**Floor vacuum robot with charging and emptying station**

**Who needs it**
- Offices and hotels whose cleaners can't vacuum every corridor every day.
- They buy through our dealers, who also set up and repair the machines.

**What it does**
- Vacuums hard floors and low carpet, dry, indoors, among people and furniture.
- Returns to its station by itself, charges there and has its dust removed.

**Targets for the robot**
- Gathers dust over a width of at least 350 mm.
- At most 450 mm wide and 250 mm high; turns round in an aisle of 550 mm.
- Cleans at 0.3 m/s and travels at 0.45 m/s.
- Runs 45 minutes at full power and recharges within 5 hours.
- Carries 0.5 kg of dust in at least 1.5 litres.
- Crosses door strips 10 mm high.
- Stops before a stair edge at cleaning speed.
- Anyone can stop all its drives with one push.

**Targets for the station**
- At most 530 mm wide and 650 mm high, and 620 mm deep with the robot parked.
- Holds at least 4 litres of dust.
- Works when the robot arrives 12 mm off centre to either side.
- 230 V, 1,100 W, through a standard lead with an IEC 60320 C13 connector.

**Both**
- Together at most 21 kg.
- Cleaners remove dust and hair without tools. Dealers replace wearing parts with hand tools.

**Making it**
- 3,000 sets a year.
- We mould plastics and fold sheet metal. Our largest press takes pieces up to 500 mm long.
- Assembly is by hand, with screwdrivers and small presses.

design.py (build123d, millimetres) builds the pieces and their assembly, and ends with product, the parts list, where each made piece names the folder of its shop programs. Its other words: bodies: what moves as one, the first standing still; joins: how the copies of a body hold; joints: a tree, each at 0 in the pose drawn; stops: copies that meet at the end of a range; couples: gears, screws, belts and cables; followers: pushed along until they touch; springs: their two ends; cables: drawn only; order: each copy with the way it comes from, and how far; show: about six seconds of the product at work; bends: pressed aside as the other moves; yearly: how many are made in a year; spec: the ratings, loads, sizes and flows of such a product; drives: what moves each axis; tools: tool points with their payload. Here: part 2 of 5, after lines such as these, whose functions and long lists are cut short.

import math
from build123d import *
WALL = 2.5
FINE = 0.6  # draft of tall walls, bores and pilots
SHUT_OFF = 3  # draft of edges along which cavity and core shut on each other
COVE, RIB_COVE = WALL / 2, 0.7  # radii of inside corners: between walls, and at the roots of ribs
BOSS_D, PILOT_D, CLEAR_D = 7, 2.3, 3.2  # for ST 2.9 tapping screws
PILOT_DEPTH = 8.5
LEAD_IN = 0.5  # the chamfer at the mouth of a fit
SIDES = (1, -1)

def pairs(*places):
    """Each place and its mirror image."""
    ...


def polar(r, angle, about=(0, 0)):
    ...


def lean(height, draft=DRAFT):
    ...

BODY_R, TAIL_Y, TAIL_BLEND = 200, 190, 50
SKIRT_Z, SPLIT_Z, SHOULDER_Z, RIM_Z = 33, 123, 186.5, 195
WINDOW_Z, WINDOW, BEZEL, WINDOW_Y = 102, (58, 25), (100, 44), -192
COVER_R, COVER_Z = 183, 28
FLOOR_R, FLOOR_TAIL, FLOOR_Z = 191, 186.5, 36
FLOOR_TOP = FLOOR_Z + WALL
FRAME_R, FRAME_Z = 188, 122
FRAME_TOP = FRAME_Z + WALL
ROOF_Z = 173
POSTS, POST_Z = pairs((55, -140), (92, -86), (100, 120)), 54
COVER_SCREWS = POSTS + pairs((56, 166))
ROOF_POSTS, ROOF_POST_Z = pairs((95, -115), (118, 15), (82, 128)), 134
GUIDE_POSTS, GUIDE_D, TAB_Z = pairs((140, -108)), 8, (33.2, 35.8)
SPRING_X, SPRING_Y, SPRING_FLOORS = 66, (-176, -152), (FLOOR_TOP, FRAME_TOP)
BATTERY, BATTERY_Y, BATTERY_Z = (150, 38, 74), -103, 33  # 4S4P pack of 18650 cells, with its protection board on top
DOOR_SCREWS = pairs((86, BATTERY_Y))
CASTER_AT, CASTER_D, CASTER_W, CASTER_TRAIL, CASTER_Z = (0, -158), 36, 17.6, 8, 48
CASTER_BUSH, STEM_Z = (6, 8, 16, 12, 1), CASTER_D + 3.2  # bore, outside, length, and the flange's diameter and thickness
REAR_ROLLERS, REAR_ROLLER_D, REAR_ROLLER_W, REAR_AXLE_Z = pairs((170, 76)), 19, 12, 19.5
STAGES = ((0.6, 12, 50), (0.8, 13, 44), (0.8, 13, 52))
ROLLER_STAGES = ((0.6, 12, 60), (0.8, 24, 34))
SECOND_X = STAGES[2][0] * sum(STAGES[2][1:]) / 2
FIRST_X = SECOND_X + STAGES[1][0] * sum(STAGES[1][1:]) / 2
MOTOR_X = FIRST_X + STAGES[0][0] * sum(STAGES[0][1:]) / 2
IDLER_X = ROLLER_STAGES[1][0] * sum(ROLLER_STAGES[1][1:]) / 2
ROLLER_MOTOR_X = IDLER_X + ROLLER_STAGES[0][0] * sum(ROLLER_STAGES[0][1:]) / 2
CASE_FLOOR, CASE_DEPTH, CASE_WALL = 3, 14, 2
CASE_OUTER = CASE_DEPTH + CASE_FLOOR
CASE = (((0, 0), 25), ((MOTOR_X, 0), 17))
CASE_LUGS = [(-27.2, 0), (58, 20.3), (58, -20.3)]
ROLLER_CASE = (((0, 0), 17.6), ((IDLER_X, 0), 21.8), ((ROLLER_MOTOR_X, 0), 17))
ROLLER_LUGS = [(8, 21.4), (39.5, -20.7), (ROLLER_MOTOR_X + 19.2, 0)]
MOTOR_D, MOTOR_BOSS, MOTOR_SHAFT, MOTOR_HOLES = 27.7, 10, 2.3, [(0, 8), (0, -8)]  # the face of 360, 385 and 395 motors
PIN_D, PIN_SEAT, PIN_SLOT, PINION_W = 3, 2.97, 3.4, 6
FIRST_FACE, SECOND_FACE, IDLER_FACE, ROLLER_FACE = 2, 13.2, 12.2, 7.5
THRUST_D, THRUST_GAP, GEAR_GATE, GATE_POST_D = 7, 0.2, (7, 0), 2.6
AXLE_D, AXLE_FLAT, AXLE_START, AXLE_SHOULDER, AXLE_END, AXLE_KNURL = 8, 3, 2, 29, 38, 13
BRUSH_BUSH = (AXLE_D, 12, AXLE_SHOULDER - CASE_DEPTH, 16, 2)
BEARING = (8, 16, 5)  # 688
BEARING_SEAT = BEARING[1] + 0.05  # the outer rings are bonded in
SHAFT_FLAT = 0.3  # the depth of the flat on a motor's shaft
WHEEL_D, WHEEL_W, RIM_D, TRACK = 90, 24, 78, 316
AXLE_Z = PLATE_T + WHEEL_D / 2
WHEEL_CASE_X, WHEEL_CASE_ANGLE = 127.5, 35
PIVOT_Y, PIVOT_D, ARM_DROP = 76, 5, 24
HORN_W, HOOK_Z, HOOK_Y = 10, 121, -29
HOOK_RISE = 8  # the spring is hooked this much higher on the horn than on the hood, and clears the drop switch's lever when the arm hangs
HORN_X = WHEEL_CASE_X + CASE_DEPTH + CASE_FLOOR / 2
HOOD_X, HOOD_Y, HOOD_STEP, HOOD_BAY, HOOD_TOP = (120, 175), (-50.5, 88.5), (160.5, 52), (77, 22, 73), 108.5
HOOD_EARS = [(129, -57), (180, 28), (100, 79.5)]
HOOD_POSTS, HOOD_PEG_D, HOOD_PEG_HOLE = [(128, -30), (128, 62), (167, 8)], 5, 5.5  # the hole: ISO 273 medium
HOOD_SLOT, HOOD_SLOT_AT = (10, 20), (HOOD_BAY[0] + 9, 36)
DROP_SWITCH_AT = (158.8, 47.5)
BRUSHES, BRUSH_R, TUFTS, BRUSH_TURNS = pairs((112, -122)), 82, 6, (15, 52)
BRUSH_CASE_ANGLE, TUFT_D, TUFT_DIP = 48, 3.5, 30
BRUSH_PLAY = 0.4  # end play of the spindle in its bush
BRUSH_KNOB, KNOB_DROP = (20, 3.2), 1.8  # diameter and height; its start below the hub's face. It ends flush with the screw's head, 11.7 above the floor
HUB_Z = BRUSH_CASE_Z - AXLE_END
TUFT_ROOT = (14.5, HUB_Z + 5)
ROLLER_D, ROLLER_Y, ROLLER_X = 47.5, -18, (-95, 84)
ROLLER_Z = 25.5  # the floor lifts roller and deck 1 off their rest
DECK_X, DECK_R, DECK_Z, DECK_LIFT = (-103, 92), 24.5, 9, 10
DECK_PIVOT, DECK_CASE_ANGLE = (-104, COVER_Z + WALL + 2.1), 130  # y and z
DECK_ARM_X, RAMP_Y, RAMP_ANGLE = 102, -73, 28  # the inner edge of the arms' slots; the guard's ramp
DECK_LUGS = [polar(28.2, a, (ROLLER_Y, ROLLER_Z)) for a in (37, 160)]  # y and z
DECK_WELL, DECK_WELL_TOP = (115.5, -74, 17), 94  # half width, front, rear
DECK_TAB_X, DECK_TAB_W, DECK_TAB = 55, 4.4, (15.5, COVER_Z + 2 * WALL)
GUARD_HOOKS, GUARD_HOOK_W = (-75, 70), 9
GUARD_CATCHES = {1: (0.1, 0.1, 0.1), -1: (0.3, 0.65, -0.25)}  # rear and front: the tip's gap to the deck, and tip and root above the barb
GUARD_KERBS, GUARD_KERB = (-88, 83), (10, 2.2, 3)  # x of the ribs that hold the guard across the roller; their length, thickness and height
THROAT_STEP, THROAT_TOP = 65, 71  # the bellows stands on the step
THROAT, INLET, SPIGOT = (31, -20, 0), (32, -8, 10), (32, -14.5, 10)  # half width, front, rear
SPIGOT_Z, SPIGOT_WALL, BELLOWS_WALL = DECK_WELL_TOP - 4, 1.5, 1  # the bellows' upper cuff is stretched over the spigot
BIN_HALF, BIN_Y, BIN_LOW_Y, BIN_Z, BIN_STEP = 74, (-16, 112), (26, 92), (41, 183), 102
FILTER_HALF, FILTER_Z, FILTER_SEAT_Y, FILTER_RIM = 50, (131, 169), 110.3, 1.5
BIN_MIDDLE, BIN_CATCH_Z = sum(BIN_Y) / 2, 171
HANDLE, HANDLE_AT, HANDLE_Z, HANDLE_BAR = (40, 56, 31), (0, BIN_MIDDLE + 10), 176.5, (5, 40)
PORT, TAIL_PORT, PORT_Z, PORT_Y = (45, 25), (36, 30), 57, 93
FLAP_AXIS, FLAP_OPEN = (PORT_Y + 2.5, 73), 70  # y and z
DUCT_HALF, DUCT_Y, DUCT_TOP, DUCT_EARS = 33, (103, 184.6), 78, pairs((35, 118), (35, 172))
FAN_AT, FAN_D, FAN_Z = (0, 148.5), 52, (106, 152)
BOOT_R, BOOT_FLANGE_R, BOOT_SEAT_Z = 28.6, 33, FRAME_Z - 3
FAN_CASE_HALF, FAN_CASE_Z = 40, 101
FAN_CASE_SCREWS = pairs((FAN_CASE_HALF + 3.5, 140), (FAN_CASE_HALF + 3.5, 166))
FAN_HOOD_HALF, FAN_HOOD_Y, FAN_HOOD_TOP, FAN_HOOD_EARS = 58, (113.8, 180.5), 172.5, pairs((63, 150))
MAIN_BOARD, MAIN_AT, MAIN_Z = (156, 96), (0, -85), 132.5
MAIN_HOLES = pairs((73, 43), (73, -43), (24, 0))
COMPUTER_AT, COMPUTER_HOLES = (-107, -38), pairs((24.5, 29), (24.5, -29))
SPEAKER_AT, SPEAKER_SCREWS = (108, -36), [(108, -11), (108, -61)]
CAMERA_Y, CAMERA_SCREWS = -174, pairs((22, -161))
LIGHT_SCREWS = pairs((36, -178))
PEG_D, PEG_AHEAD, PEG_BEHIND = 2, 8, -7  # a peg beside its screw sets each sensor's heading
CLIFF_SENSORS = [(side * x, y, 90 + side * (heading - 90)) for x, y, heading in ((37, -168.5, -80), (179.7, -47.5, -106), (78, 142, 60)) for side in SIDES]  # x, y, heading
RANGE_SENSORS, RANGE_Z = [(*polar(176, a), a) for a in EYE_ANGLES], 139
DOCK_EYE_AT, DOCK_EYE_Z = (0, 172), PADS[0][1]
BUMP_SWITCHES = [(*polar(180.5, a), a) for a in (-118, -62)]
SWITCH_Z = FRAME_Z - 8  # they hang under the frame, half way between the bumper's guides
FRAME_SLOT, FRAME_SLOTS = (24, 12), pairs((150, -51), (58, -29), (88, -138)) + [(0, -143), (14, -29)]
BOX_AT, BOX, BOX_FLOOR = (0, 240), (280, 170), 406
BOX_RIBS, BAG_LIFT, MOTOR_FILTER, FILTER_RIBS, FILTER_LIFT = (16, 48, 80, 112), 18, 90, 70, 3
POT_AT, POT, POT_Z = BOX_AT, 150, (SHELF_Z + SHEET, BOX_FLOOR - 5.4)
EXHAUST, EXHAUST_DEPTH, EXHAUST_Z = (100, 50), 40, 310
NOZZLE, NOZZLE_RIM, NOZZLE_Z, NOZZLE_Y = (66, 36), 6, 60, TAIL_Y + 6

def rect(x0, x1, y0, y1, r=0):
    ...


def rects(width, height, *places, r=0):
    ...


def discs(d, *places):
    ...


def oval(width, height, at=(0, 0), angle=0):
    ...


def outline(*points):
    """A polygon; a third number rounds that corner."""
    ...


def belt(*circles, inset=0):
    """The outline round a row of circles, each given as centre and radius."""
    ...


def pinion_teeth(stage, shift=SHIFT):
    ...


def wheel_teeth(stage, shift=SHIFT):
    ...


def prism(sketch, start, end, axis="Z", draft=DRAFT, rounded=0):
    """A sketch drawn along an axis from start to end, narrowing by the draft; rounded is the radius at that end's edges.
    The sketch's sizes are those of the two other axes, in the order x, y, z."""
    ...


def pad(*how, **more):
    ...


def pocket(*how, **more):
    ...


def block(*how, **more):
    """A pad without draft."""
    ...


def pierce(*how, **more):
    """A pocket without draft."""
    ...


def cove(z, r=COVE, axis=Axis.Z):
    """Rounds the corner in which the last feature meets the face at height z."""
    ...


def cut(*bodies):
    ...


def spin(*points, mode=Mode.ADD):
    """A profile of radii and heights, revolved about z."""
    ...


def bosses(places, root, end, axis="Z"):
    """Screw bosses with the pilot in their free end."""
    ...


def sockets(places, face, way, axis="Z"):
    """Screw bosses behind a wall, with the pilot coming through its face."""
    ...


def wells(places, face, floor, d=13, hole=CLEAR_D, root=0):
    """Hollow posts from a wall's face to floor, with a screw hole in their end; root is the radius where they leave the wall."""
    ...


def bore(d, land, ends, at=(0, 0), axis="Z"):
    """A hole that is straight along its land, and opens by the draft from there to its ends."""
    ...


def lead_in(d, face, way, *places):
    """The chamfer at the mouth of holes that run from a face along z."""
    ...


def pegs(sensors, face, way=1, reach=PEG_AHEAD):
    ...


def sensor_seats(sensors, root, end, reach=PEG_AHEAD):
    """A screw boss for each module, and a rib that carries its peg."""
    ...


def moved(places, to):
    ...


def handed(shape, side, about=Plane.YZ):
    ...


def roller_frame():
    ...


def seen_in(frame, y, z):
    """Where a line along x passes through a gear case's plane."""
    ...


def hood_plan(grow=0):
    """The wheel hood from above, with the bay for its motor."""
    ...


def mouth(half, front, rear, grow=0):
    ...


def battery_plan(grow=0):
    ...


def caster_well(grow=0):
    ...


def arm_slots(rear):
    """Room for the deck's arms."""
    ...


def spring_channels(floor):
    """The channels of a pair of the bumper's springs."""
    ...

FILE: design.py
def bottom_cover_slides():
    return [prism(discs(4, (y, REAR_AXLE_Z)), x * 0.9, x * 1.5, "X", 0) for x, y in REAR_ROLLERS]


def door_plan(grow=0):
    return battery_plan(1 + grow) + oval(2 * DOOR_SCREWS[0][0] + 13 + 2 * grow, 13 + 2 * grow, (0, BATTERY_Y))


def make_bottom_cover(slides=True):
    top = COVER_Z + WALL
    (half, front, rear), (x, y) = DECK_WELL, REAR_ROLLERS[0]
    with BuildPart() as p:
        pad(discs(2 * COVER_R), SKIRT_Z - 0.1, COVER_Z)
        pocket(discs(2 * COVER_R - 4) + rect(-200, 200, -80, 108), SKIRT_Z, top)
        block(Sketch([rect(side * (x - 14), side * (x + 10.5), y - 38, y + 8.5, 3).face() for side in SIDES]), COVER_Z, top)
        pierce(caster_well() + discs(18, *BRUSHES) + door_plan(0.3) + arm_slots(front + 5) + rects(REAR_ROLLER_W + 1, 12, *REAR_ROLLERS), COVER_Z, SKIRT_Z)
        pierce(Sketch([(Pos(*at) * Rot(0, 0, a) * rect(3, 17, -7, 7, 2)).face() for *at, a in CLIFF_SENSORS]), COVER_Z, SKIRT_Z)
        pierce(rect(0.2 - half, half - 0.2, front, rear, 1) - rects(14, 8, *pairs((DECK_TAB_X, rear + 0.3))), COVER_Z, top)
        wheel = outline((HOOD_X[0] + 3, HOOD_Y[0] + 3, 3), (HOOD_X[1] - 3, HOOD_Y[0] + 3, 3), (HOOD_X[1] - 3, HOOD_STEP[1], 3), (HOOD_X[0] + 3, HOOD_STEP[1] + 14, 3))
        pierce(Sketch([handed(wheel, side).face() for side in SIDES]), COVER_Z, top)
        wells(COVER_SCREWS, COVER_Z, FLOOR_Z, 11)
        # Posts that guide the bumper
        pad(discs(GUIDE_D, *GUIDE_POSTS), top, FLOOR_Z - 0.1, draft=FINE)
        pocket(discs(GUIDE_D - 4, *GUIDE_POSTS), COVER_Z, FLOOR_Z - 2)
        # Cheeks of the rear rollers; the outer ones are skids, which lead them onto a threshold
        pad(rects(3, 10, *pairs((x - 8, y))), COVER_Z, REAR_AXLE_Z - 5, draft=FINE)
        skid = outline((y - 36, COVER_Z), (y + 6, COVER_Z), (y + 5, REAR_AXLE_Z - 7.5, 3), (y - 4, REAR_AXLE_Z - 7.5, 6))
        add((prism(skid, -200, 200, "X", 0) & prism(rects(3, 100, *pairs((x + 8, y))), COVER_Z, 0, draft=FINE)).solids())
        if slides:
            cut(*bottom_cover_slides())
    return p.part


def make_battery_door():
    with BuildPart() as p:
        block(door_plan(), COVER_Z, COVER_Z + WALL)
        block(rects(BATTERY[0] - 6, 1.6, *((0, BATTERY_Y + y) for y in (-12, 0, 12))), COVER_Z + WALL, BATTERY_Z)
        wells(DOOR_SCREWS, COVER_Z, FLOOR_Z, 11)
    return p.part


def make_frame():
    bin_way = lambda g: rect(-BIN_HALF - 1 - g, BIN_HALF + 1 + g, BIN_Y[0] - 1 - g, BIN_Y[1] + 1 + g, 8 + g)
    with BuildPart() as p:
        block(discs(2 * FRAME_R) & rect(-200, 200, -200, FLOOR_TAIL), FRAME_Z, FRAME_TOP)
        pad(discs(2 * FRAME_R - 1) & (rect(-200, -60, -110, 200) + rect(60, 200, -110, 200)), FRAME_TOP, FRAME_TOP + 7)
        pocket(discs(2 * FRAME_R - 4.8), FRAME_TOP + 7, FRAME_TOP, rounded=COVE)
        # The bin's well
        well_top = ROOF_Z - 0.5
        pad(bin_way(3) & rect(-200, 200, -200, BIN_Y[1] - 10), FRAME_TOP, well_top, draft=0.55)
        cove(FRAME_TOP)
        pocket(bin_way(lean(well_top - FRAME_TOP, 0.55)), well_top, FRAME_TOP, draft=0.55)
        pierce(bin_way(0), FRAME_Z, FRAME_TOP)
        pocket(rects(2 * BIN_HALF + 14, 16, (0, BIN_MIDDLE)), ROOF_Z, BIN_CATCH_Z - 5)  # room for the hooks of the bin's lid
        pad(rects(3, 3.4, *pairs((45, BIN_Y[0] - 1.25))), FRAME_Z, ROOF_Z - 3, draft=0.55)  # these hold the bin back against the filter's gasket
        # Openings for the wheel springs, the fan, the leads and the pegs of the wheel hoods
        pierce(rects(12, 126, *pairs((HORN_X, 22)), r=3) + discs(2 * BOOT_R + 0.6, FAN_AT) + rects(*FRAME_SLOT, *FRAME_SLOTS, r=3), FRAME_Z, FRAME_TOP)
        pierce(discs(CLEAR_D, *FAN_CASE_SCREWS) + discs(HOOD_PEG_HOLE, *pairs(*HOOD_POSTS)), FRAME_Z, FRAME_TOP)
        wells(POSTS, FRAME_TOP, POST_Z, 14, root=COVE)
        wells(CAMERA_SCREWS, FRAME_TOP, WINDOW_Z + 12.5, 11, root=COVE)
        bosses(ROOF_POSTS, FRAME_TOP, ROOF_POST_Z)
        bosses(moved(MAIN_HOLES, MAIN_AT) + moved(COMPUTER_HOLES, COMPUTER_AT) + SPEAKER_SCREWS, FRAME_TOP, MAIN_Z)
        sensor_seats(BUMP_SWITCHES, FRAME_Z, SWITCH_Z, PEG_BEHIND)
        sensor_seats(RANGE_SENSORS, FRAME_TOP, RANGE_Z, PEG_BEHIND)
        spring_channels(FRAME_TOP)
        sockets(LIGHT_SCREWS + FAN_HOOD_EARS, FRAME_TOP, -1)
        pad(rect(-110, 110, -63, -61) + rects(2, 100, *pairs((40, -85))), FRAME_Z, FRAME_Z - 8)
        cove(FRAME_Z, RIB_COVE)
    return p.part


def caster_fork_slides():
    return [prism(discs(4, (CASTER_TRAIL, CASTER_D / 2)), side * 5, side * 60, "X", 0) for side in SIDES]


def make_caster_fork(slides=True):
    top = CASTER_Z - CASTER_BUSH[4] - 1
    leg = outline((-9, top - WALL), (17, top - WALL), (CASTER_TRAIL + 5, CASTER_D / 2 - 5, 4), (CASTER_TRAIL - 5, CASTER_D / 2 - 5, 4))
    with BuildPart() as p:
        block(rect(-13.2, 13.2, -10, 18, 1), top - WALL, top)
        pad(discs(11), top - WALL, CASTER_D + 2)
        block(discs(11), top, top + 0.95)
        add((prism(leg, -20, 20, "X", 0) & prism(rects(3.2, 40, *pairs((11, 4))), top - WALL, 10, draft=FINE)).solids())
        pierce(discs(5.94), STEM_Z, CASTER_Z)
        pierce(discs(3), CASTER_D, STEM_Z)
        lead_in(5.94, top + 0.95, -1)
        if slides:
            cut(*caster_fork_slides())
    return p.part


STEM_GROOVE = CASTER_Z + 15 - STEM_Z + 0.15


def make_caster_stem():
    """z = 0 is the knurled end; the groove takes a DIN 6799 clip of 4."""
    groove = STEM_GROOVE
    with BuildPart() as p:
        spin((0, 0), (2.6, 0), (3, 0.4), (3, groove), (2, groove), (2, groove + 0.8), (3, groove + 0.8), (3, groove + 2.4), (2.6, groove + 2.8), (0, groove + 2.8))
    return p.part


def free_wheel(d, width, root):
    """A crowned wheel with a web, for a pin of 4; it parts in its middle. root is the radius at the web."""
    r, w = d / 2, width / 2
    half = [(2.17, w + 0.2), (4.2, w + 0.2), (4.4, WALL / 2, root), (r - 3.2, WALL / 2, root), (r - 3, w), (r - 1.4, w), (r - 0.3, w / 2)]
    with BuildPart() as p:
        spin((2.08, 0), *half, (r, 0), *((x, -z, *more) for x, z, *more in half[::-1]))
    return p.part


def make_caster_wheel():
    return free_wheel(CASTER_D, CASTER_W, COVE)


def make_rear_roller():
    return free_wheel(REAR_ROLLER_D, REAR_ROLLER_W, RIB_COVE)


# ================================================================ gear trains
def shaft_hole(shaft):
    """The hole of what is bonded onto a motor's shaft, and driven by its flat."""
    return discs(shaft + 0.05) & rect(-shaft, shaft / 2 - SHAFT_FLAT + 0.03, -shaft, shaft)


def make_pinion():
    with BuildPart() as p:
        block(pinion_teeth(STAGES[0]), 0, PINION_W)
        pierce(shaft_hole(MOTOR_SHAFT), 0, PINION_W)
    return p.part


def web_recess(stage, hub_d, face, floor, gated=True):
    """Thins a wheel between its hub and its rim, and leaves the post that takes the gate."""
    pocket(discs(stage[0] * (stage[2] - 3) - 3.6) - discs(hub_d), face, floor, draft=2)
    if gated:
        pad(discs(GATE_POST_D, GEAR_GATE), floor, face, draft=2)


def make_first_gear():
    with BuildPart() as p:
        block(wheel_teeth(STAGES[0]), FIRST_FACE, 6)
        block(pinion_teeth(STAGES[1]), 6, CASE_DEPTH - 0.2)
        web_recess(STAGES[0], THRUST_D, FIRST_FACE, 3.6)
        bore(PIN_D + 0.12, (3, 11), (0, CASE_DEPTH))
    return p.part


def make_second_gear():
    with BuildPart() as p:
        block(pinion_teeth(STAGES[2]), 0.3, 8.2)
        block(wheel_teeth(STAGES[1]), 8.2, SECOND_FACE)
        web_recess(STAGES[1], THRUST_D, SECOND_FACE, 10.7)
        bore(PIN_D + 0.12, (3, 11), (0, CASE_DEPTH))
    return p.part


def make_output_gear():
    with BuildPart() as p:
        block(wheel_teeth(STAGES[2]), 0.7, 7.7)
        pad(discs(13.5), 7.7, CASE_DEPTH - 0.8)
        block(discs(10.5), CASE_DEPTH - 0.8, CASE_DEPTH)
        web_recess(STAGES[2], 13.5, 0.7, 3, gated=False)
        web_recess(STAGES[2], 13.5, 7.7, 5.5, gated=False)
        # The knurl grips in the land, and the axle's end stops on the shoulder under it
        bore(AXLE_D - 0.08, (AXLE_START, AXLE_START + 6), (AXLE_START, CASE_DEPTH))
        pierce(discs(5), 0, AXLE_START)
        lead_in(AXLE_D, CASE_DEPTH, -1)
    return p.part


def make_roller_idler():
    with BuildPart() as p:
        block(pinion_teeth(ROLLER_STAGES[1], 0), 0.5, 8.2)
        block(wheel_teeth(ROLLER_STAGES[0]), 8.2, IDLER_FACE)
        block(discs(7), 0.2, 0.5)
        web_recess(ROLLER_STAGES[0], THRUST_D, IDLER_FACE, 10.6)
        pocket(discs(13) - discs(7), 0.5, 8.2, draft=2)
        bore(PIN_D + 0.12, (3, 11), (0, CASE_DEPTH))
    return p.part


def make_roller_gear():
    """Its stub runs in a 688 bearing and ends in the square that drives the roller."""
    with BuildPart() as p:
        block(wheel_teeth(ROLLER_STAGES[1], 0), 0.8, ROLLER_FACE)
        web_recess(ROLLER_STAGES[1], 8, ROLLER_FACE, 3.3)
        block(discs(10.5), 0.8, -0.5)
        block(discs(AXLE_D + 0.03), -0.5, -6)
        pad(rects(5.6, 5.6, r=0.8), -6, -15.5, draft=FINE)
        bore(PIN_D + 0.12, (-3, 5), (-3, ROLLER_FACE))
        pocket(discs(2.2), -15.5, -5, draft=FINE)
    return p.part


def case_tub(circles, lugs, pins, motor_x, taper=(CASE_DEPTH, -CASE_FLOOR)):
    """The body of a gear case: floor, wall, screw lugs, pin seats and the motor's seat."""
    pad(belt(*circles) + discs(BOSS_D, *lugs), *taper)
    pocket(belt(*circles, inset=CASE_WALL), CASE_DEPTH, 0, rounded=CASE_WALL / 2)
    pocket(discs(PILOT_D, *lugs), CASE_DEPTH, -1, draft=FINE)
    for at, seat in zip(pins, (0, FIRST_FACE - THRUST_GAP)):
        if seat:
            pad(discs(THRUST_D, at), 0, seat)
        pierce(discs(PIN_SEAT, at), seat, -2)
        pocket(discs(PIN_D + 0.4, at), seat, seat - 0.3, draft=45)
    pierce(discs(MOTOR_BOSS + 0.1, (motor_x, 0)) + discs(2.8, *moved(MOTOR_HOLES, (motor_x, 0))), 0, -CASE_FLOOR)


def case_lid(sketch, lugs, pins, gear_face=SECOND_FACE, capped=True):
    """The pins' holes are deep enough for the longest pin; caps keep the pins in, or the chassis on which the lid lies.
    One pin locates the lid; a second one enters a slot that points at it."""
    thrust = gear_face + THRUST_GAP
    block(sketch, CASE_DEPTH, CASE_OUTER)
    pad(discs(THRUST_D, pins[0]), CASE_DEPTH, thrust)
    pierce(discs(CLEAR_D, *lugs) + discs(PIN_D + 0.02, pins[0]), thrust, CASE_OUTER)
    lead_in(PIN_D, thrust, 1, pins[0])
    for x, y in pins[1:]:
        slot = lambda grow: oval(PIN_SLOT + grow, PIN_D + 0.02 + grow, (x, y), math.degrees(math.atan2(y, x)))
        pierce(slot(0), CASE_DEPTH, CASE_OUTER)
        pocket(slot(2 * LEAD_IN), CASE_DEPTH, CASE_DEPTH + LEAD_IN + 0.1, draft=45)
    if capped:
        pad(discs(6, *pins), CASE_OUTER - 0.3, CASE_OUTER + 1)


GEAR_PINS, ROLLER_PINS = [(SECOND_X, 0), (FIRST_X, 0)], [(IDLER_X, 0), (0, 0)]


def make_gear_case():
    with BuildPart() as p:
        case_tub(CASE, CASE_LUGS, GEAR_PINS, MOTOR_X)
    return p.part


def make_axle():
    """Knurled into the output gear; the flat drives the wheel or the brush, and an M4 screw holds it on."""
    r = AXLE_D / 2
    with BuildPart() as p:
        spin((0, AXLE_START), (r - 0.4, AXLE_START), (r, AXLE_START + 0.4), (r, AXLE_END - 0.4), (r - 0.4, AXLE_END), (2, AXLE_END), (2, AXLE_END - 9), (1.65, AXLE_END - 9), (1.65, AXLE_END - 11.5), (0, AXLE_END - 12.5))
        pierce(rect(AXLE_FLAT, 6, -6, 6), AXLE_SHOULDER, AXLE_END)
    return p.part


def axle_hole(ease=0):
    return discs(AXLE_D + 0.1 + 2 * ease) & rect(-6, AXLE_FLAT + 0.05 + ease, -6, 6)


# ================================================================ wheel modules
ARM_ENDS = (HOOD_X[0] + WALL + 0.4 - WHEEL_CASE_X, HOOD_STEP[0] - WALL - 0.4 - WHEEL_CASE_X)
PIVOT_BORE = PIVOT_D + 0.1


def wheel_arm(side, drilled=True):
    """The cover of a wheel's gear case, which is its swing arm too. x runs to the rear and y upward."""
    turned = lambda at: polar(math.hypot(*at), math.degrees(math.atan2(at[1], at[0])) + WHEEL_CASE_ANGLE)
    circles, lugs, pins = [(turned(c), r) for c, r in CASE], [turned(at) for at in CASE_LUGS], [turned(at) for at in GEAR_PINS]
    hook = HOOK_Z + HOOK_RISE - AXLE_Z
    pivot, horn_top = (PIVOT_Y, 0), hook + 3.5
    back, front = PIVOT_Y + HORN_W / 2, PIVOT_Y - HORN_W / 2
    brace = outline((10, -16), (PIVOT_Y, -5), (back, 0), (back, horn_top, 2), (front, horn_top, 2), (front, 44), (50, 35))
    with BuildPart() as p:
        case_lid(belt(*circles) + discs(BOSS_D, *lugs) + brace + discs(11, pivot), lugs, pins)
        pierce(discs(2, (front + WALL, hook)), CASE_DEPTH, CASE_OUTER)
        pad(discs(BEARING[1] + 5.4), CASE_OUTER, AXLE_SHOULDER)
        cove(CASE_OUTER)
        pierce(discs(BEARING_SEAT), CASE_DEPTH, CASE_DEPTH + BEARING[2])
        pierce(discs(BEARING_SEAT), AXLE_SHOULDER, AXLE_SHOULDER - BEARING[2])
        pocket(discs(BEARING[1] - 2), CASE_DEPTH + BEARING[2], AXLE_SHOULDER - BEARING[2])
        lead_in(BEARING_SEAT, CASE_DEPTH, 1)
        lead_in(BEARING_SEAT, AXLE_SHOULDER, -1)
        inboard, outboard = ARM_ENDS
        pad(discs(11, pivot), CASE_DEPTH, inboard)
        pad(discs(11, pivot), CASE_OUTER, outboard)
        bore(PIVOT_D - 0.8, (CASE_DEPTH - 2, CASE_DEPTH), ARM_ENDS, pivot)
        if drilled:
            pierce(discs(PIVOT_BORE, pivot), *ARM_ENDS)
    return handed(p.part, side, Plane.XZ)


def make_left_arm():
    return wheel_arm(1)


def make_right_arm():
    return wheel_arm(-1)


def hood_slides(side):
    """The holes of the pivot pin and of the spring's hook."""
    pins = prism(discs(PIVOT_D, (PIVOT_Y, AXLE_Z)), HOOD_X[0] - 0.5, 230, "X", 0) + prism(discs(2, (HOOK_Y - WALL, HOOK_Z)), HORN_X - 3, 230, "X", 0)
    return [handed(pin, side) for pin in pins.solids()]

def wheel_hood(side, slides=True):
    foot, drop = FLOOR_Z - WALL, math.radians(ARM_DROP)
    slot_front = PIVOT_Y - (HOOD_TOP - AXLE_Z) * math.tan(drop) - HORN_W / 2 / math.cos(drop)
    roots = [(HOOD_EARS[0][0], HOOD_Y[0]), (HOOD_X[1], HOOD_EARS[1][1]), (HOOD_EARS[2][0], HOOD_BAY[2])]
    with BuildPart() as p:
        pad(hood_plan(), foot, HOOD_TOP, draft=FINE, rounded=2)
        block(Sketch([belt((ear, 4.5), (root, 5)).face() for ear, root in zip(HOOD_EARS, roots)]), foot, FLOOR_Z)
        pocket(hood_plan(-WALL), foot, HOOD_TOP - WALL, draft=FINE, rounded=COVE)
        pierce(discs(CLEAR_D, *HOOD_EARS), foot, FLOOR_Z)
        # The ends of this slot stop the arm's horn
        pierce(rect(HORN_X - 2.3, HORN_X + 2.3, slot_front, PIVOT_Y + HORN_W / 2) + rects(*HOOD_SLOT, HOOD_SLOT_AT, r=2), HOOD_TOP - WALL, HOOD_TOP)
        pad(rect(HORN_X - 1.8, HORN_X + 1.8, HOOK_Y - 9, HOOK_Y + 0.1), HOOD_TOP, HOOK_Z + 3.5, draft=FINE)
        sockets([DROP_SWITCH_AT], HOOD_TOP, -1)
        pegs([(*DROP_SWITCH_AT, 180)], HOOD_TOP, 1, PEG_BEHIND)
        # Posts bear under the frame, and their pegs keep the hood upright
        pad(discs(9, *HOOD_POSTS), HOOD_TOP, FRAME_Z)
        pad(discs(HOOD_PEG_D, *HOOD_POSTS), FRAME_Z, FRAME_TOP + 0.5)
        pad(discs(HOOD_PEG_D - 0.2, *HOOD_POSTS), FRAME_TOP + 0.5, FRAME_TOP + 2.5, draft=25)
        pocket(discs(4.6, *HOOD_POSTS), HOOD_TOP - WALL, FRAME_Z - WALL)
        if slides:
            cut(*hood_slides(1))
    return handed(p.part, side)


def make_left_hood():
    return wheel_hood(1)


def make_right_hood():
    return wheel_hood(-1)


WHEEL_FACES = (TRACK / 2 - WHEEL_W / 2 - WHEEL_CASE_X, TRACK / 2 + WHEEL_W / 2 - WHEEL_CASE_X)


def make_wheel():
    inner, outer = WHEEL_FACES
    web = AXLE_END - WALL
    with BuildPart() as p:
        pad(discs(RIM_D), inner, outer, draft=FINE)
        pocket(discs(RIM_D - 4.6), inner, web, draft=FINE, rounded=COVE)
        pocket(discs(RIM_D - 5.4), outer, AXLE_END, rounded=RIB_COVE)
        pad(discs(27.5) - discs(23.5), web, AXLE_SHOULDER - 4)  # labyrinth round the bearing boss
        cove(web, RIB_COVE)
        pad(discs(14), web, AXLE_SHOULDER + 1)
        cove(web)
        block(discs(10.5), AXLE_SHOULDER + 1, AXLE_SHOULDER)
        with PolarLocations(0, 6):
            block(rect(9, RIM_D / 2 - 2, -0.8, 0.8), AXLE_END, AXLE_END + 3)
        pierce(axle_hole(), AXLE_SHOULDER, AXLE_END)
    return p.part


def make_tyre():
    inner, outer = WHEEL_FACES
    middle, grooves = (inner + outer) / 2, 24
    with BuildPart() as p:
        block(discs(WHEEL_D), inner, outer)
        pocket(discs(RIM_D + 0.04), inner, outer, draft=FINE)
        for face, turn in ((inner, 0), (outer, 180 / grooves)):
            with PolarLocations(0, grooves, turn):
                pierce(rect(WHEEL_D / 2 - 2.5, WHEEL_D / 2 + 1, -2.2, 2.2), face, middle + (face - middle) * 0.1)
    return p.part


def coil(outer, wire, length):
    with BuildPart() as p:
        block(discs(outer) - discs(outer - 2 * wire), 0, length)
    return p.part


WHEEL_SPRING_D, HOOK_SPAN = 8, PIVOT_Y - HORN_W / 2 - HOOK_Y
HOOK_SLOPE = math.degrees(math.atan2(HOOK_RISE, HOOK_SPAN))
# Outside diameter, wire and fitted length
WHEEL_SPRING = (WHEEL_SPRING_D, 0.9, round(math.hypot(HOOK_SPAN, HOOK_RISE) - lean(WHEEL_SPRING_D, HOOK_SLOPE), 1))  # 18 N at a wheel that carries 24, so the arm rests on its stop
BUMPER_SPRING = (8, 0.6, SPRING_Y[1] - SPRING_Y[0])  # 1.9 N fitted
PIN_SPRING = (8, 0.5, 16.5)  # 1.6 N fitted


def make_wheel_spring():
    return coil(*WHEEL_SPRING)


def make_bumper_spring():
    return coil(*BUMPER_SPRING)


# ================================================================ side brushes
def make_brush_cover():
    with BuildPart() as p:
        case_lid(belt(*CASE) + discs(BOSS_D, *CASE_LUGS), CASE_LUGS, GEAR_PINS, capped=False)
        seat = AXLE_SHOULDER - BRUSH_BUSH[4]
        pad(discs(16.2), CASE_OUTER, seat)
        bore(BRUSH_BUSH[1] - 0.04, (seat - 7.5, seat), (CASE_DEPTH, seat))
        lead_in(BRUSH_BUSH[1] - 0.04, seat, -1)
    return p.part


def tuft_sockets():
    """The origin and the direction of each tuft's hole, in the hub."""
    r, z = TUFT_ROOT[0], TUFT_ROOT[1] - HUB_Z
    return [Rot(0, 0, k * 360 / TUFTS) * Pos(r, 0, z) * Rot(0, 90 + TUFT_DIP, 0) for k in range(TUFTS)]


def make_brush_hub(drilled=True):
    """z = 0 is the face under the washer."""
    top = AXLE_END - AXLE_SHOULDER
    with BuildPart() as p:
        spin((0, 0), (7, 0), (8.5, -1.5), (18.5, -1.5), (22, 4.5), (22, 6.5), (19, 6.5), (15.7, 0.8), (9.6, 0.8), (8, 2.4), (6.5, 2.4), (6.3, top - BRUSH_PLAY), (0, top - BRUSH_PLAY))
        pierce(axle_hole(), 0, 6)
        pocket(axle_hole(0.2), top, 6)
        if drilled:
            cut(*(place * prism(discs(TUFT_D), 2, 12, draft=0) for place in tuft_sockets()))
    return p.part


def make_brush_knob():
    """Pressed onto the head of a brush's screw, for the fingers; a hex key still reaches the socket."""
    d, height = BRUSH_KNOB
    with BuildPart() as p:
        pad(discs(d), 0, height)
        pocket(discs(3, *(polar(d / 2 + 0.7, 15 + 30 * k) for k in range(12))), height, 0)
        pierce(discs(6.94), 0, height)
    return p.part


def make_tuft():
    """A flaring bundle of bristles; its root is on the origin and points along z."""
    lie = (Pos(TUFT_ROOT[0], 0, TUFT_ROOT[1]) * Rot(0, 90 + TUFT_DIP, 0)).inverse()
    start = polar(8, -TUFT_DIP, TUFT_ROOT)
    # Radius, height, dip, half width and half thickness
    rows = [(*start, TUFT_DIP, 1.6, 1.4), (31, 12.9, 26, 2, 1.3), (46, 7.2, 16, 3, 1), (62, 4.2, 6, 4.2, 0.9), (BRUSH_R, 3.5, 0, 5.4, 0.9)]
    section = lambda w, t: outline((w, 0), (w / 2, t), (-w / 2, t), (-w, 0), (-w / 2, -t), (w / 2, -t)).face()
    sections = [lie * Pos(r, 0, z) * Rot(0, 90 + dip, 0) * Rot(0, 0, 90) * section(w, t) for r, z, dip, w, t in rows]
    with BuildPart() as p:
        loft(sections)
        block(discs(TUFT_D - 0.06), 2.6, 8.3)
    return p.part


# ================================================================ roller deck
def arch(r, foot, flare):
    """The deck's section at a radius; its legs spread by flare at the foot."""
    legs = outline((ROLLER_Y - r, ROLLER_Z), (ROLLER_Y + r, ROLLER_Z), (ROLLER_Y + r + flare, foot), (ROLLER_Y - r - flare, foot))
    return (discs(2 * r, (ROLLER_Y, ROLLER_Z)) & rect(-100, 100, ROLLER_Z, 100)) + legs


DECK_GATE = (-48, ROLLER_Y, THROAT_TOP)  # the top of the post that takes the sprue


def deck_slides():
    """The deck's end faces, and the pilots in its lugs."""
    ends = []
    for x, way in zip(DECK_X, (-1, 1)):
        face = prism(rect(-80, 50, -20, 90), x, x + way * 40, "X", 0)
        ends.append((face, prism(discs(PILOT_D, *DECK_LUGS), x + way * 0.5, x - way * PILOT_DEPTH, "X", FINE)))
    return ends


def make_deck(slides=True):
    outer, flare = DECK_R + 2.3, lean(ROLLER_Z - DECK_Z)
    rear, front = ROLLER_Y + outer, ROLLER_Y - outer
    with BuildPart() as p:
        block(arch(outer, DECK_Z, -flare), *DECK_X, "X")
        pad(mouth(*THROAT, 6), ROLLER_Z + 10, THROAT_STEP)
        fillet(p.edges(Select.NEW).filter_by(lambda e: e.center().Z > ROLLER_Z + 10.1), COVE)
        pad(mouth(*THROAT, 1.8), THROAT_STEP, THROAT_TOP)
        pad(discs(3.8, DECK_GATE[:2]), ROLLER_Z + DECK_R + 1, DECK_GATE[2], draft=FINE)
        for y, z in DECK_LUGS:
            lug = outline((y - 3.5, ROLLER_Z), (y + 3.5, ROLLER_Z), (y + 3.2, z + 3.3, 2.5), (y - 3.2, z + 3.3, 2.5))
            add((prism(lug, *DECK_X, "X", 0) & prism(rects(20, 40, (DECK_X[0], y), (DECK_X[1], y)), ROLLER_Z, 60)).solids())
        # Tabs that rest on the bottom cover, and barbs for the guard's hooks
        rest = COVER_Z + WALL
        tab = outline((rear - 2, ROLLER_Z), (rear + 0.5, ROLLER_Z), (rear + 1, rest), (DECK_TAB[0], rest), DECK_TAB, (rear - 4, DECK_TAB[1] + 1))
        add((prism(tab, *DECK_X, "X", 0) & prism(rects(DECK_TAB_W, 40, *pairs((DECK_TAB_X, rear))), ROLLER_Z, 40, draft=SHUT_OFF)).solids())
        for y, way in ((rear, 1), (front, -1)):
            for x in GUARD_HOOKS:
                block(outline((y - way, ROLLER_Z), (y + way * 0.9, ROLLER_Z), (y + way * 0.9, ROLLER_Z - 0.6), (y - way * 0.2, ROLLER_Z - 3), (y - way, ROLLER_Z - 3)), x - 4, x + 4, "X")
        pierce(arch(DECK_R, DECK_Z, flare), *DECK_X, "X")
        pocket(mouth(*THROAT, 3.8), ROLLER_Z + 10, THROAT_STEP - 2.2, rounded=COVE)
        pocket(mouth(*THROAT), THROAT_STEP - 2.2, THROAT_TOP)
        if slides:
            cut(*(pilots for _, pilots in deck_slides()))
    return p.part


def make_roller_case():
    holes = [seen_in(roller_frame(), *lug) for lug in DECK_LUGS]
    with BuildPart() as p:
        # The floor reaches over the whole end of the deck
        pad((discs(2 * DECK_R + 4) + discs(9, *holes)) & Rot(0, 0, -DECK_CASE_ANGLE) * rect(-50, 50, DECK_Z - ROLLER_Z, 50), -CASE_FLOOR, 0)
        case_tub(ROLLER_CASE, ROLLER_LUGS, ROLLER_PINS[:1], ROLLER_MOTOR_X, (-CASE_FLOOR, CASE_DEPTH))
        pad(discs(BEARING[1] + 5), -CASE_FLOOR, -7.5)
        pierce(discs(BEARING_SEAT), 0, -0.5 - BEARING[2])
        pierce(discs(BEARING[1] - 3), -0.5 - BEARING[2], -7.5)
        lead_in(BEARING_SEAT, 0, -1)
        pierce(discs(CLEAR_D, *holes), 0, -CASE_FLOOR)
    return p.part


DECK_PIN_X = DECK_WELL[0] + 5.5  # the outer end of the deck's pins


def deck_arm():
    """y and z of the arm by which each end of the deck trails: it stays under the chassis when lifted, and its lower edge is a skid."""
    (y, z), front = DECK_PIVOT, DECK_WELL[1] + 2
    return discs(9, DECK_PIVOT) + outline((y, z + 3), (front, z - 3), (front + 22, z + 14, 6), (ROLLER_Y, z + 14), (ROLLER_Y, DECK_Z + 4), (front + 22, DECK_Z + 4),
                                          (front - 2, z - 10), (y - 1, z - 4.3))


def make_roller_cover():
    pivot = seen_in(roller_frame(), *DECK_PIVOT)
    end = DECK_WELL[0] - 0.5 - DECK_X[1] - CASE_FLOOR
    arm = Rot(0, 0, -DECK_CASE_ANGLE) * Pos(-ROLLER_Y, -ROLLER_Z) * deck_arm()
    with BuildPart() as p:
        case_lid(belt(*ROLLER_CASE) + discs(BOSS_D, *ROLLER_LUGS) + arm, ROLLER_LUGS, ROLLER_PINS[:1], IDLER_FACE)
        # The roller gear's pin has no second support, so it gets a deep seat
        pad(discs(THRUST_D), CASE_DEPTH, ROLLER_FACE + THRUST_GAP)
        pierce(discs(PIN_SEAT), ROLLER_FACE + THRUST_GAP, CASE_DEPTH + 2)
        pad(discs(9, pivot), CASE_DEPTH, CASE_DEPTH - 4)
        block(discs(9, pivot), CASE_OUTER, end)
        pierce(discs(4, pivot), CASE_DEPTH - 4, end)
    return p.part


CAP_D = 21


def make_end_plate():
    """Closes the deck's free end; the roller's cap slides up into its slot."""
    x, centre = DECK_X[0], (ROLLER_Y, ROLLER_Z)
    with BuildPart() as p:
        block((discs(2 * DECK_R + 5, centre) + discs(9, *DECK_LUGS) + deck_arm()) & rect(-120, 50, DECK_Z, 90), x, x - 3, "X")
        pad(discs(9, DECK_PIVOT), x - 3, 0.5 - DECK_WELL[0], "X")
        pierce(oval(4 * CAP_D, CAP_D + 0.1, (ROLLER_Y, ROLLER_Z - 1.5 * CAP_D + 0.05), 90) + discs(CLEAR_D, *DECK_LUGS), x, x - 3, "X")
        bore(4, (x - 2, x - 9), (x - 2, -DECK_WELL[0]), DECK_PIVOT, "X")
    return p.part


GUARD_REACH = DECK_R + 2.3
RAMP_HEEL = ROLLER_Y - GUARD_REACH - 4.5
RAMP_RISE = lean(RAMP_HEEL - RAMP_Y, RAMP_ANGLE)


def guard_windows(way, depth=1.4):
    """The openings under the guard's rear or front hooks, through which the mould reaches their catches."""
    gap, tip, _ = GUARD_CATCHES[way]
    inner = GUARD_REACH + gap - lean(ROLLER_Z + tip - DECK_Z, SHUT_OFF)
    return Sketch([rect(x - GUARD_HOOK_W / 2, x + GUARD_HOOK_W / 2, ROLLER_Y + way * inner, ROLLER_Y + way * (GUARD_REACH + depth)).face() for x in GUARD_HOOKS])


def make_guard():
    (x0, x1), under = DECK_X, DECK_Z - WALL
    reach, heel, rise = GUARD_REACH, RAMP_HEEL, RAMP_RISE
    with BuildPart() as p:
        block(rect(x0 - 10.5, x1, heel, ROLLER_Y + reach + 4.5) + rect(x1, x1 + 20, heel, ROLLER_Y - 12) - rects(17, 5, *pairs((DECK_TAB_X, ROLLER_Y + reach + 3))), under, DECK_Z)
        # A ramp across the whole width, under the gear case too, lifts the deck onto a threshold
        block(outline((heel, under), (heel, DECK_Z), (RAMP_Y + 0.2, DECK_Z + rise), (RAMP_Y, under + rise)), x0 - 10.5, x1 + 20, "X")
        pierce(rect(ROLLER_X[0] - 1, ROLLER_X[1] + 1, ROLLER_Y - 18, ROLLER_Y + 18, 3), under, DECK_Z)
        # Saddle and stop for the roller's cap
        pad(rect(x0 - 2.8, x0 - 0.2, ROLLER_Y - CAP_D / 2 + 0.2, ROLLER_Y + CAP_D / 2 - 0.2), DECK_Z, ROLLER_Z - CAP_D / 2 - 0.05)
        pad(rect(x0 - 10.5, x0 - 8.1, ROLLER_Y - 8, ROLLER_Y + 8), DECK_Z, ROLLER_Z - 3, draft=FINE)
        # Ribs behind the end plate, which locate the guard along the roller
        pad(rects(2.2, 7, *((x0 + 1.3, ROLLER_Y + way * 18) for way in SIDES)), DECK_Z, DECK_Z + 5)
        # Ribs outside the deck's legs, which take a threshold's push
        length, thick, high = GUARD_KERB
        pad(rects(length, thick, *((x, ROLLER_Y + way * (reach - 0.1 + thick / 2)) for x in GUARD_KERBS for way in SIDES)), DECK_Z, DECK_Z + high, rounded=0.8)
        # Hooks, each over the window that moulds it. The rear catches are square, as the ramp prises them; the front ones slope,
        # so the guard comes off when its ramp is pulled down and pushed back
        for way, (gap, tip, root) in GUARD_CATCHES.items():
            y = lambda out: ROLLER_Y + way * (reach + out)
            catch = (y(gap + 0.05), ROLLER_Z + tip + 0.45), (y(gap), ROLLER_Z + tip), (y(1.2), ROLLER_Z + root)
            hook = outline((y(1.4), DECK_Z), (y(3.3), DECK_Z), (y(3), ROLLER_Z + 3), (y(1.6), ROLLER_Z + 3), *catch)
            add((prism(hook, x0, x1, "X", 0) & prism(rects(GUARD_HOOK_W, 200, *((x, 0) for x in GUARD_HOOKS)), DECK_Z, 40, draft=SHUT_OFF)).solids())
            pierce(guard_windows(way), under, DECK_Z)
    return p.part


LIP = ((0, 0), (7, 0), (7, -1.2), (2.5, -1.2), (0.8, -3.4), (0, -3.4))
LIP_LENGTH = ROLLER_X[1] - ROLLER_X[0]


def make_floor_lip():
    with BuildPart() as p:
        block(outline(*LIP), 0, LIP_LENGTH, "X")
    return p.part


TUBE = (25, 1.5)


def make_roller_tube():
    with BuildPart() as p:
        block(discs(TUBE[0]) - discs(TUBE[0] - 2 * TUBE[1]), *ROLLER_X)
    return p.part


def make_roller_sleeve(cored=True):
    """Rubber, with six helical vanes."""
    length = ROLLER_X[1] - ROLLER_X[0]
    section = Pos(0, 0, ROLLER_X[0]) * rect(TUBE[0] / 2 + 1, ROLLER_D / 2 - 0.05, -0.9, 0.9).face()
    vane = Solid.extrude_linear_with_rotation(section, (0, 0, 0), (0, 0, length), 48)
    with BuildPart() as p:
        block(discs(TUBE[0] + 4), *ROLLER_X)
        with PolarLocations(0, 6, 36):
            add(vane)
        if cored:
            pierce(discs(TUBE[0] + 0.04), *ROLLER_X)
    return p.part


def plug(end, way):
    """What both ends of the roller have: a flange and a hollow spigot in the tube."""
    inside = TUBE[0] - 2 * TUBE[1]
    block(discs(TUBE[0] + 4), end, end + way * 1.5)
    block(discs(inside - 0.1), end, end - way * 3)
    pad(discs(inside - 0.1), end - way * 3, end - way * 10)
    pocket(discs(inside - 4), end - way * 10, end - way)


def make_roller_socket():
    end = ROLLER_X[1]
    with BuildPart() as p:
        plug(end, 1)
        pad(discs(11.5), end - 1, end - 7)
        pocket(rects(5.8, 5.8, r=0.6), end + 1.5, end - 7, draft=FINE)
    return p.part


def make_roller_stub():
    end, seat = ROLLER_X[0], DECK_X[0]
    with BuildPart() as p:
        plug(end, -1)
        pad(discs(10.6), end - 1.5, seat)
        block(discs(AXLE_D + 0.03), seat, seat - BEARING[2])
        pocket(discs(4.5), end + 1, seat - 3)
    return p.part


def make_roller_cap():
    seat = DECK_X[0]
    with BuildPart() as p:
        block(discs(CAP_D), seat + 0.5, seat - 3)
        pad(discs(CAP_D), seat - 3, seat - 8)
        pierce(discs(BEARING_SEAT), seat + 0.5, seat - BEARING[2])
        pierce(discs(BEARING[1] - 3), seat - BEARING[2], seat - 6)
        lead_in(BEARING_SEAT, seat + 0.5, -1)
    return p.part


def bellows_body(inset, beyond=0):
    """What the bellows' skin encloses, at a depth under it; it may run on beyond its ends."""
    # Height, half width, front and rear of the outside
    grown = lambda g, half, front, rear: (half + g, front - g, rear + g)
    neck, cuff = grown(2.9, *THROAT), grown(SPIGOT_WALL + BELLOWS_WALL - 0.2, *SPIGOT)
    folds = [(75, 38, -26, 9), (80, 34.5, -21, 7.5), (85, 38, -22, 13.5)]
    rows = [(THROAT_STEP - 0.3, *grown(4.8, *THROAT)), (THROAT_STEP + 2.5, *neck), (THROAT_TOP - 1, *neck), *folds, (SPIGOT_Z, *cuff), (DECK_WELL_TOP, *cuff)]
    if beyond:
        rows = [(rows[0][0] - beyond, *rows[0][1:]), *rows, (rows[-1][0] + beyond, *cuff)]
    return Solid.make_loft([Pos(0, 0, z) * rect(inset - w, w - inset, a + inset, b - inset, 6.3 - inset).wire() for z, w, a, b in rows], ruled=True)


def make_bellows():
    with BuildPart() as p:
        add(bellows_body(0))
        cut(bellows_body(BELLOWS_WALL, 1))
    return p.part


# ================================================================ bin and air path
def bin_plan(grow=0):
    return rect(-BIN_HALF - grow, BIN_HALF + grow, BIN_Y[0] - grow, BIN_Y[1] + grow, 10 + grow)


def bin_slides():
    """The filter's window with the seat of its rim, and the emptying port."""
    window = lambda g, start: prism(rect(-FILTER_HALF - g, FILTER_HALF + g, FILTER_Z[0] - g, FILTER_Z[1] + g, 3 + g), start, BIN_Y[1] + 60, "Y", 0)
    return [window(0, BIN_Y[1] - 5) + window(FILTER_RIM + 0.15, FILTER_SEAT_Y),
            prism(rects(*PORT, (0, PORT_Z), r=4), BIN_LOW_Y[1] - 5, BIN_Y[1] + 60, "Y", 0)]


def port_seat(end=PORT_Y, grow=0):
    return prism(rect(-31 - grow, 31 + grow, BIN_Z[0] + 0.5 - grow, 79.5 + grow, 2), BIN_LOW_Y[1] - 2, end, "Y", 0)


def make_bin(slides=True):
    top = BIN_Z[1]
    lower = lambda g: rect(-BIN_HALF + 3 - g, BIN_HALF - 3 + g, BIN_LOW_Y[0] - g, BIN_LOW_Y[1] + g, 8 + g)
    with BuildPart() as p:
        pad(bin_plan(), top, BIN_STEP)
        pad(lower(0), BIN_STEP, BIN_Z[0])
        fillet(p.faces().filter_by(Plane.XY).sort_by(Axis.Z)[1].inner_wires()[0].edges(), COVE)
        chamfer(p.edges().group_by(Axis.Z)[0], 1.2)
        block(bin_plan(1.5), top - 2, top)
        pad(rects(2 * BIN_HALF + 2.9, 14, (0, BIN_MIDDLE)), top - 2, BIN_CATCH_Z)  # the ledges of the lid's hooks
        pocket(bin_plan(-WALL), top, BIN_STEP + WALL, rounded=COVE)
        pocket(lower(-WALL), BIN_STEP + WALL, BIN_Z[0] + WALL, rounded=COVE)
        # The inlet rises inside, so that dirt can't fall back
        pad(mouth(*INLET, 2), BIN_STEP + WALL, BIN_STEP + 44)
        cove(BIN_STEP + WALL, RIB_COVE)
        pocket(mouth(*INLET), BIN_STEP, BIN_STEP + 44)
        if slides:
            add(port_seat().solids())
            cut(*bin_slides())
    return p.part


BIN_LID_Z = BIN_Z[1] + 2


def bin_lid_slide():
    """The holes of the handle's bar."""
    return prism(discs(HANDLE_BAR[0], (HANDLE_AT[1], HANDLE_Z)), -HANDLE[0] / 2 - 1, 120, "X", 0)


BIN_HOOK_W, BIN_HOOK_Z = 13, BIN_CATCH_Z - 0.05
BIN_HOOK_TIP, BIN_LID_PLAY = 0.5, 0.25  # the catch's tip from the bin's side, and the spigot's clearance in the bin


def bin_lid_windows(depth=2):
    """The openings over the lid's hooks, through which the mould reaches their catches."""
    inner = BIN_HALF + BIN_HOOK_TIP - lean(BIN_LID_Z - BIN_HOOK_Z, SHUT_OFF)
    return Sketch([rect(way * inner, way * (BIN_HALF + depth), BIN_MIDDLE - BIN_HOOK_W / 2, BIN_MIDDLE + BIN_HOOK_W / 2).face() for way in SIDES])


def make_bin_lid(slides=True):
    top, middle = BIN_LID_Z + WALL, BIN_MIDDLE
    with BuildPart() as p:
        block(bin_plan(1.5) + rects(2 * BIN_HALF + 8, 20, (0, middle), r=2), BIN_LID_Z, top)
        pad(bin_plan(-WALL - BIN_LID_PLAY), BIN_LID_Z, BIN_LID_Z - 5)
        pocket(bin_plan(-WALL - 1.8), BIN_LID_Z - 5, BIN_LID_Z, rounded=COVE)
        # Two fingers hook under the bar that crosses this well
        width, length, depth = HANDLE
        pad(rects(width, length, HANDLE_AT, r=9), BIN_LID_Z, top - depth, rounded=COVE + WALL)
        cove(BIN_LID_Z)
        pocket(rects(width - 2 * WALL, length - 2 * WALL, HANDLE_AT, r=9 - WALL), top, top - depth + WALL, rounded=COVE)
        if slides:
            cut(bin_lid_slide())
        for way in SIDES:
            x, catch = lambda out: way * (BIN_HALF + out), BIN_HOOK_Z
            hook = outline((x(2), BIN_LID_Z), (x(3.8), BIN_LID_Z), (x(3.3), catch - 3), (x(2), catch - 3), (x(BIN_HOOK_TIP + 0.05), catch - 0.6), (x(BIN_HOOK_TIP), catch), (x(1.8), catch))
            add((prism(hook, middle - 10, middle + 10, "Y", 0) & prism(rects(200, BIN_HOOK_W, (0, middle)), BIN_LID_Z, catch - 5, draft=SHUT_OFF)).solids())
        pierce(bin_lid_windows(), BIN_LID_Z, top)
    return p.part


def port_frame_slides():
    return [prism(discs(2, FLAP_AXIS), side * 25, side * 80, "X", 0) for side in SIDES]


def make_port_frame(slides=True):
    y, z = FLAP_AXIS
    face = PORT_Y + 8
    lip = z - (face - 1.7 - y) / math.tan(math.radians(FLAP_OPEN))  # the open flap leans on this edge
    with BuildPart() as p:
        pad(rect(-31, 31, FLOOR_TOP + 0.8, 79.5, 3), PORT_Y, face, "Y")
        pocket(rect(-26.5, 26.5, BIN_Z[0] + 1, 77, 1), PORT_Y, face - 1.7, "Y")
        pierce(rect(-26.3, 26.3, BIN_Z[0] + 1.2, lip, 0.8), face - 1.7, face, "Y")
        if slides:
            cut(*port_frame_slides())
    return p.part


def flap_slides():
    return [prism(discs(2.2, FLAP_AXIS), side * 17, side * 70, "X", 0) for side in SIDES]


def make_flap(slides=True):
    y, z = FLAP_AXIS
    with BuildPart() as p:
        block(rect(-25.5, 25.5, BIN_Z[0] + 2, z) - rect(-19, 19, z - 2.6, z), PORT_Y + 0.05, y, "Y")
        for side in SIDES:
            block(discs(2 * (y - PORT_Y - 0.05), FLAP_AXIS), side * 19, side * 25.5, "X")
        if slides:
            cut(*flap_slides())
    return p.part


# Wire, coil radius, pitch, whole turns, and heading and length of each leg
FLAP_SPRING, FLAP_LEGS = (0.4, 1.5, 0.5, 8), ((83, 10), (150, 3.5))


def flap_spring_tips():
    """Each leg's root on the coil, and its tip."""
    _, r, pitch, turns = FLAP_SPRING
    (a, first), (b, last) = FLAP_LEGS
    z = pitch * (turns + (b - a) / 360)
    roots = polar(r, a - 90), polar(r, b - 90)
    return ((*roots[0], 0), (*polar(-first, a, roots[0]), 0)), ((*roots[1], z), (*polar(last, b, roots[1]), z))


def make_flap_spring():
    wire, r, _, _ = FLAP_SPRING
    legs = flap_spring_tips()
    with BuildPart() as p:
        block(discs(2 * r + wire + 0.02) - discs(2 * r - wire - 0.02), -wire / 2 - 0.01, legs[1][0][2] + wire / 2 + 0.01)
        for root, tip in legs:
            add(Solid.make_cylinder(wire / 2, math.dist(root, tip), Plane(root, z_dir=Vector(tip) - Vector(root))))
    return p.part


def duct_slides():
    return [prism(rect(-27.5, 27.5, BIN_Z[0] + 1, DUCT_TOP - 4, 2), DUCT_Y[0] + 5, DUCT_Y[0] - 40, "Y", 0),
            prism(rects(*TAIL_PORT, (0, PORT_Z), r=4), DUCT_Y[1] - 5, DUCT_Y[1] + 40, "Y", 0)]


def make_emptying_duct(slides=True):
    with BuildPart() as p:
        pad(rect(-DUCT_HALF, DUCT_HALF, *DUCT_Y, 3), FLOOR_TOP, DUCT_TOP)
        pad(discs(BOSS_D, *DUCT_EARS), FLOOR_TOP, FLOOR_TOP + PILOT_DEPTH + 1.5)
        pocket(discs(PILOT_D, *DUCT_EARS), FLOOR_TOP, FLOOR_TOP + PILOT_DEPTH, draft=FINE)
        pocket(rect(WALL - DUCT_HALF, DUCT_HALF - WALL, DUCT_Y[0] + WALL, DUCT_Y[1] - WALL, 2.2), FLOOR_TOP, DUCT_TOP - WALL, rounded=COVE)
        sensor_seats([(*DOCK_EYE_AT, 90)], DUCT_TOP, DOCK_EYE_Z - 7)
        if slides:
            cut(*duct_slides())
    return p.part


def fan_room(grow, end):
    """The room under the fan, with its outlet to the rear."""
    x, front = FAN_CASE_HALF + grow, FAN_AT[1] - BOOT_FLANGE_R - 0.8 - grow
    return outline((-x, front, 20 + grow), (x, front, 20 + grow), (x, end), (-x, end))


def fan_case_reliefs():
    """The slope of the outlet's end, and a notch for the lead."""
    end = TAIL_Y - 3
    slope = outline((end, FRAME_Z), (end - lean(FRAME_Z - FAN_CASE_Z, SHUT_OFF), FAN_CASE_Z), (TAIL_Y, FAN_CASE_Z), (TAIL_Y, FRAME_Z))
    return prism(slope, -50, 50, "X", 0), prism(rects(8, 5.6, (FAN_CASE_HALF, FAN_AT[1] + 5)), FRAME_Z, FRAME_Z - 9, draft=SHUT_OFF)


def make_fan_case():
    floor = FAN_CASE_Z + WALL
    with BuildPart() as p:
        pad(fan_room(2.3, TAIL_Y - 3) + discs(BOSS_D, *FAN_CASE_SCREWS), FRAME_Z, FAN_CASE_Z)
        pocket(fan_room(0, TAIL_Y), FRAME_Z, floor, rounded=COVE)
        pocket(discs(PILOT_D, *FAN_CASE_SCREWS), FRAME_Z, FRAME_Z - PILOT_DEPTH, draft=FINE)
        pocket(discs(3.2, *FAN_CASE_SCREWS), FAN_CASE_Z, FRAME_Z - PILOT_DEPTH - 2)
        # Ribs clamp the boot's flange to the frame; the air leaves between them
        pad(Sketch([(Pos(*FAN_AT) * Rot(0, 0, 60 * k) * rect(BOOT_R + 0.6, BOOT_FLANGE_R + 1, -1.1, 1.1)).face() for k in range(6)]), floor, BOOT_SEAT_Z, draft=FINE)
        cut(*fan_case_reliefs())
    return p.part


def make_fan_boot():
    """A rubber sleeve, stretched over the fan; its lip takes the suction, and its flange seals under the frame."""
    r, top, flange = FAN_D / 2 - 0.7, FAN_Z[1], FRAME_Z + 0.5
    with BuildPart() as p:
        spin((r, BOOT_SEAT_Z), (BOOT_FLANGE_R, BOOT_SEAT_Z), (BOOT_FLANGE_R, flange), (BOOT_R, flange), (BOOT_R - 0.4, top + 2.5, 1), (18, top + 2.5), (18, top), (r, top))
    return p.part


def fan_hood_slide():
    return prism(rect(4 - FILTER_HALF, FILTER_HALF - 4, FILTER_Z[0] + 3, FILTER_Z[1] - 3, 3), FAN_HOOD_Y[0] + 5, FAN_HOOD_Y[0] - 40, "Y", 0)


def make_fan_hood(slides=True):
    room = lambda g: outline((-FAN_HOOD_HALF - g, FAN_HOOD_Y[0] - g, 4 + g / 2), (FAN_HOOD_HALF + g, FAN_HOOD_Y[0] - g, 4 + g / 2), (FAN_HOOD_HALF + g, FAN_HOOD_Y[1] + g, 8 + g), (-FAN_HOOD_HALF - g, FAN_HOOD_Y[1] + g, 8 + g))
    with BuildPart() as p:
        pad(room(0), FRAME_TOP, FAN_HOOD_TOP)
        block(Sketch([belt(((x, y), 4), ((x * 0.85, y), 5)).face() for x, y in FAN_HOOD_EARS]), FRAME_TOP, FRAME_TOP + WALL)
        pierce(discs(CLEAR_D, *FAN_HOOD_EARS), FRAME_TOP, FRAME_TOP + WALL)
        pocket(room(-2.2), FRAME_TOP, FAN_HOOD_TOP - 2.2, rounded=COVE)
        if slides:
            cut(fan_hood_slide())
    return p.part


# Die-cut foam, drawn at its free thickness: outside, opening, corner radius and thickness.
# Several openings are each given as width, height, corner radius and x
FOAM = {
    "inlet_gasket": ((2 * INLET[0] + 8, INLET[2] - INLET[1] + 8), (2 * INLET[0], INLET[2] - INLET[1]), 7, 4),
    "filter_gasket": ((2 * FILTER_HALF + 8, 45), (2 * FILTER_HALF, FILTER_Z[1] - FILTER_Z[0]), 7, 4),
    "port_gasket": ((62, 39.5), (55, 32.5), 5, 3.5),
    "bin_seal": ((2 * BIN_HALF + 1.4, BIN_Y[1] - BIN_Y[0] + 1.4), (2 * BIN_HALF - 5.4, BIN_Y[1] - BIN_Y[0] - 5.4), 10.7, 3),
    "tail_gasket": ((TAIL_PORT[0] + 7, TAIL_PORT[1] + 7), TAIL_PORT, 7.5, 3.5),
    "muffler": ((2 * FAN_CASE_HALF - 0.7, FRAME_Z - FAN_CASE_Z - WALL), None, 1, 4),
    "nozzle_gasket": ((NOZZLE[0] + 2 * NOZZLE_RIM, NOZZLE[1] + 2 * NOZZLE_RIM), NOZZLE, 8, 8),
    "lid_gasket": ((BOX[0] + 6, BOX[1] + 6), (BOX[0] - 10, BOX[1] - 10), 19, 8),
    "pot_gasket": ((POT + 3, POT + 3), [(68, 68, 30, 0)], 19.5, 8),
    "motor_filter": ((MOTOR_FILTER, MOTOR_FILTER), [(3, FILTER_RIBS, 1, side * BOX_RIBS[0]) for side in SIDES], 5, 6),
    "exhaust_foam": ((EXHAUST[0] + 10, EXHAUST[1] + 10), None, 4, 10),
}


def foam_openings(name):
    size, opening, r, _ = FOAM[name]
    return [(*opening, max(r - (size[0] - opening[0]) / 2, 1), 0)] if isinstance(opening, tuple) else opening or []


def foam(name):
    size, _, r, thickness = FOAM[name]
    with BuildPart() as p:
        block(rects(*size, r=r), 0, thickness)
        for width, height, corner, x in foam_openings(name):
            pierce(rects(width, height, (x, 0), r=corner), 0, thickness)
    return p.part


def make_inlet_gasket():
    return foam("inlet_gasket")


def make_filter_gasket():
    return foam("filter_gasket")


def make_port_gasket():
    return foam("port_gasket")


def make_tail_gasket():
    return foam("tail_gasket")


def make_bin_seal():
    return foam("bin_seal")


def make_muffler():
    return foam("muffler")


PAD_T, PAD_TAB = 0.5, (5, 3.8)
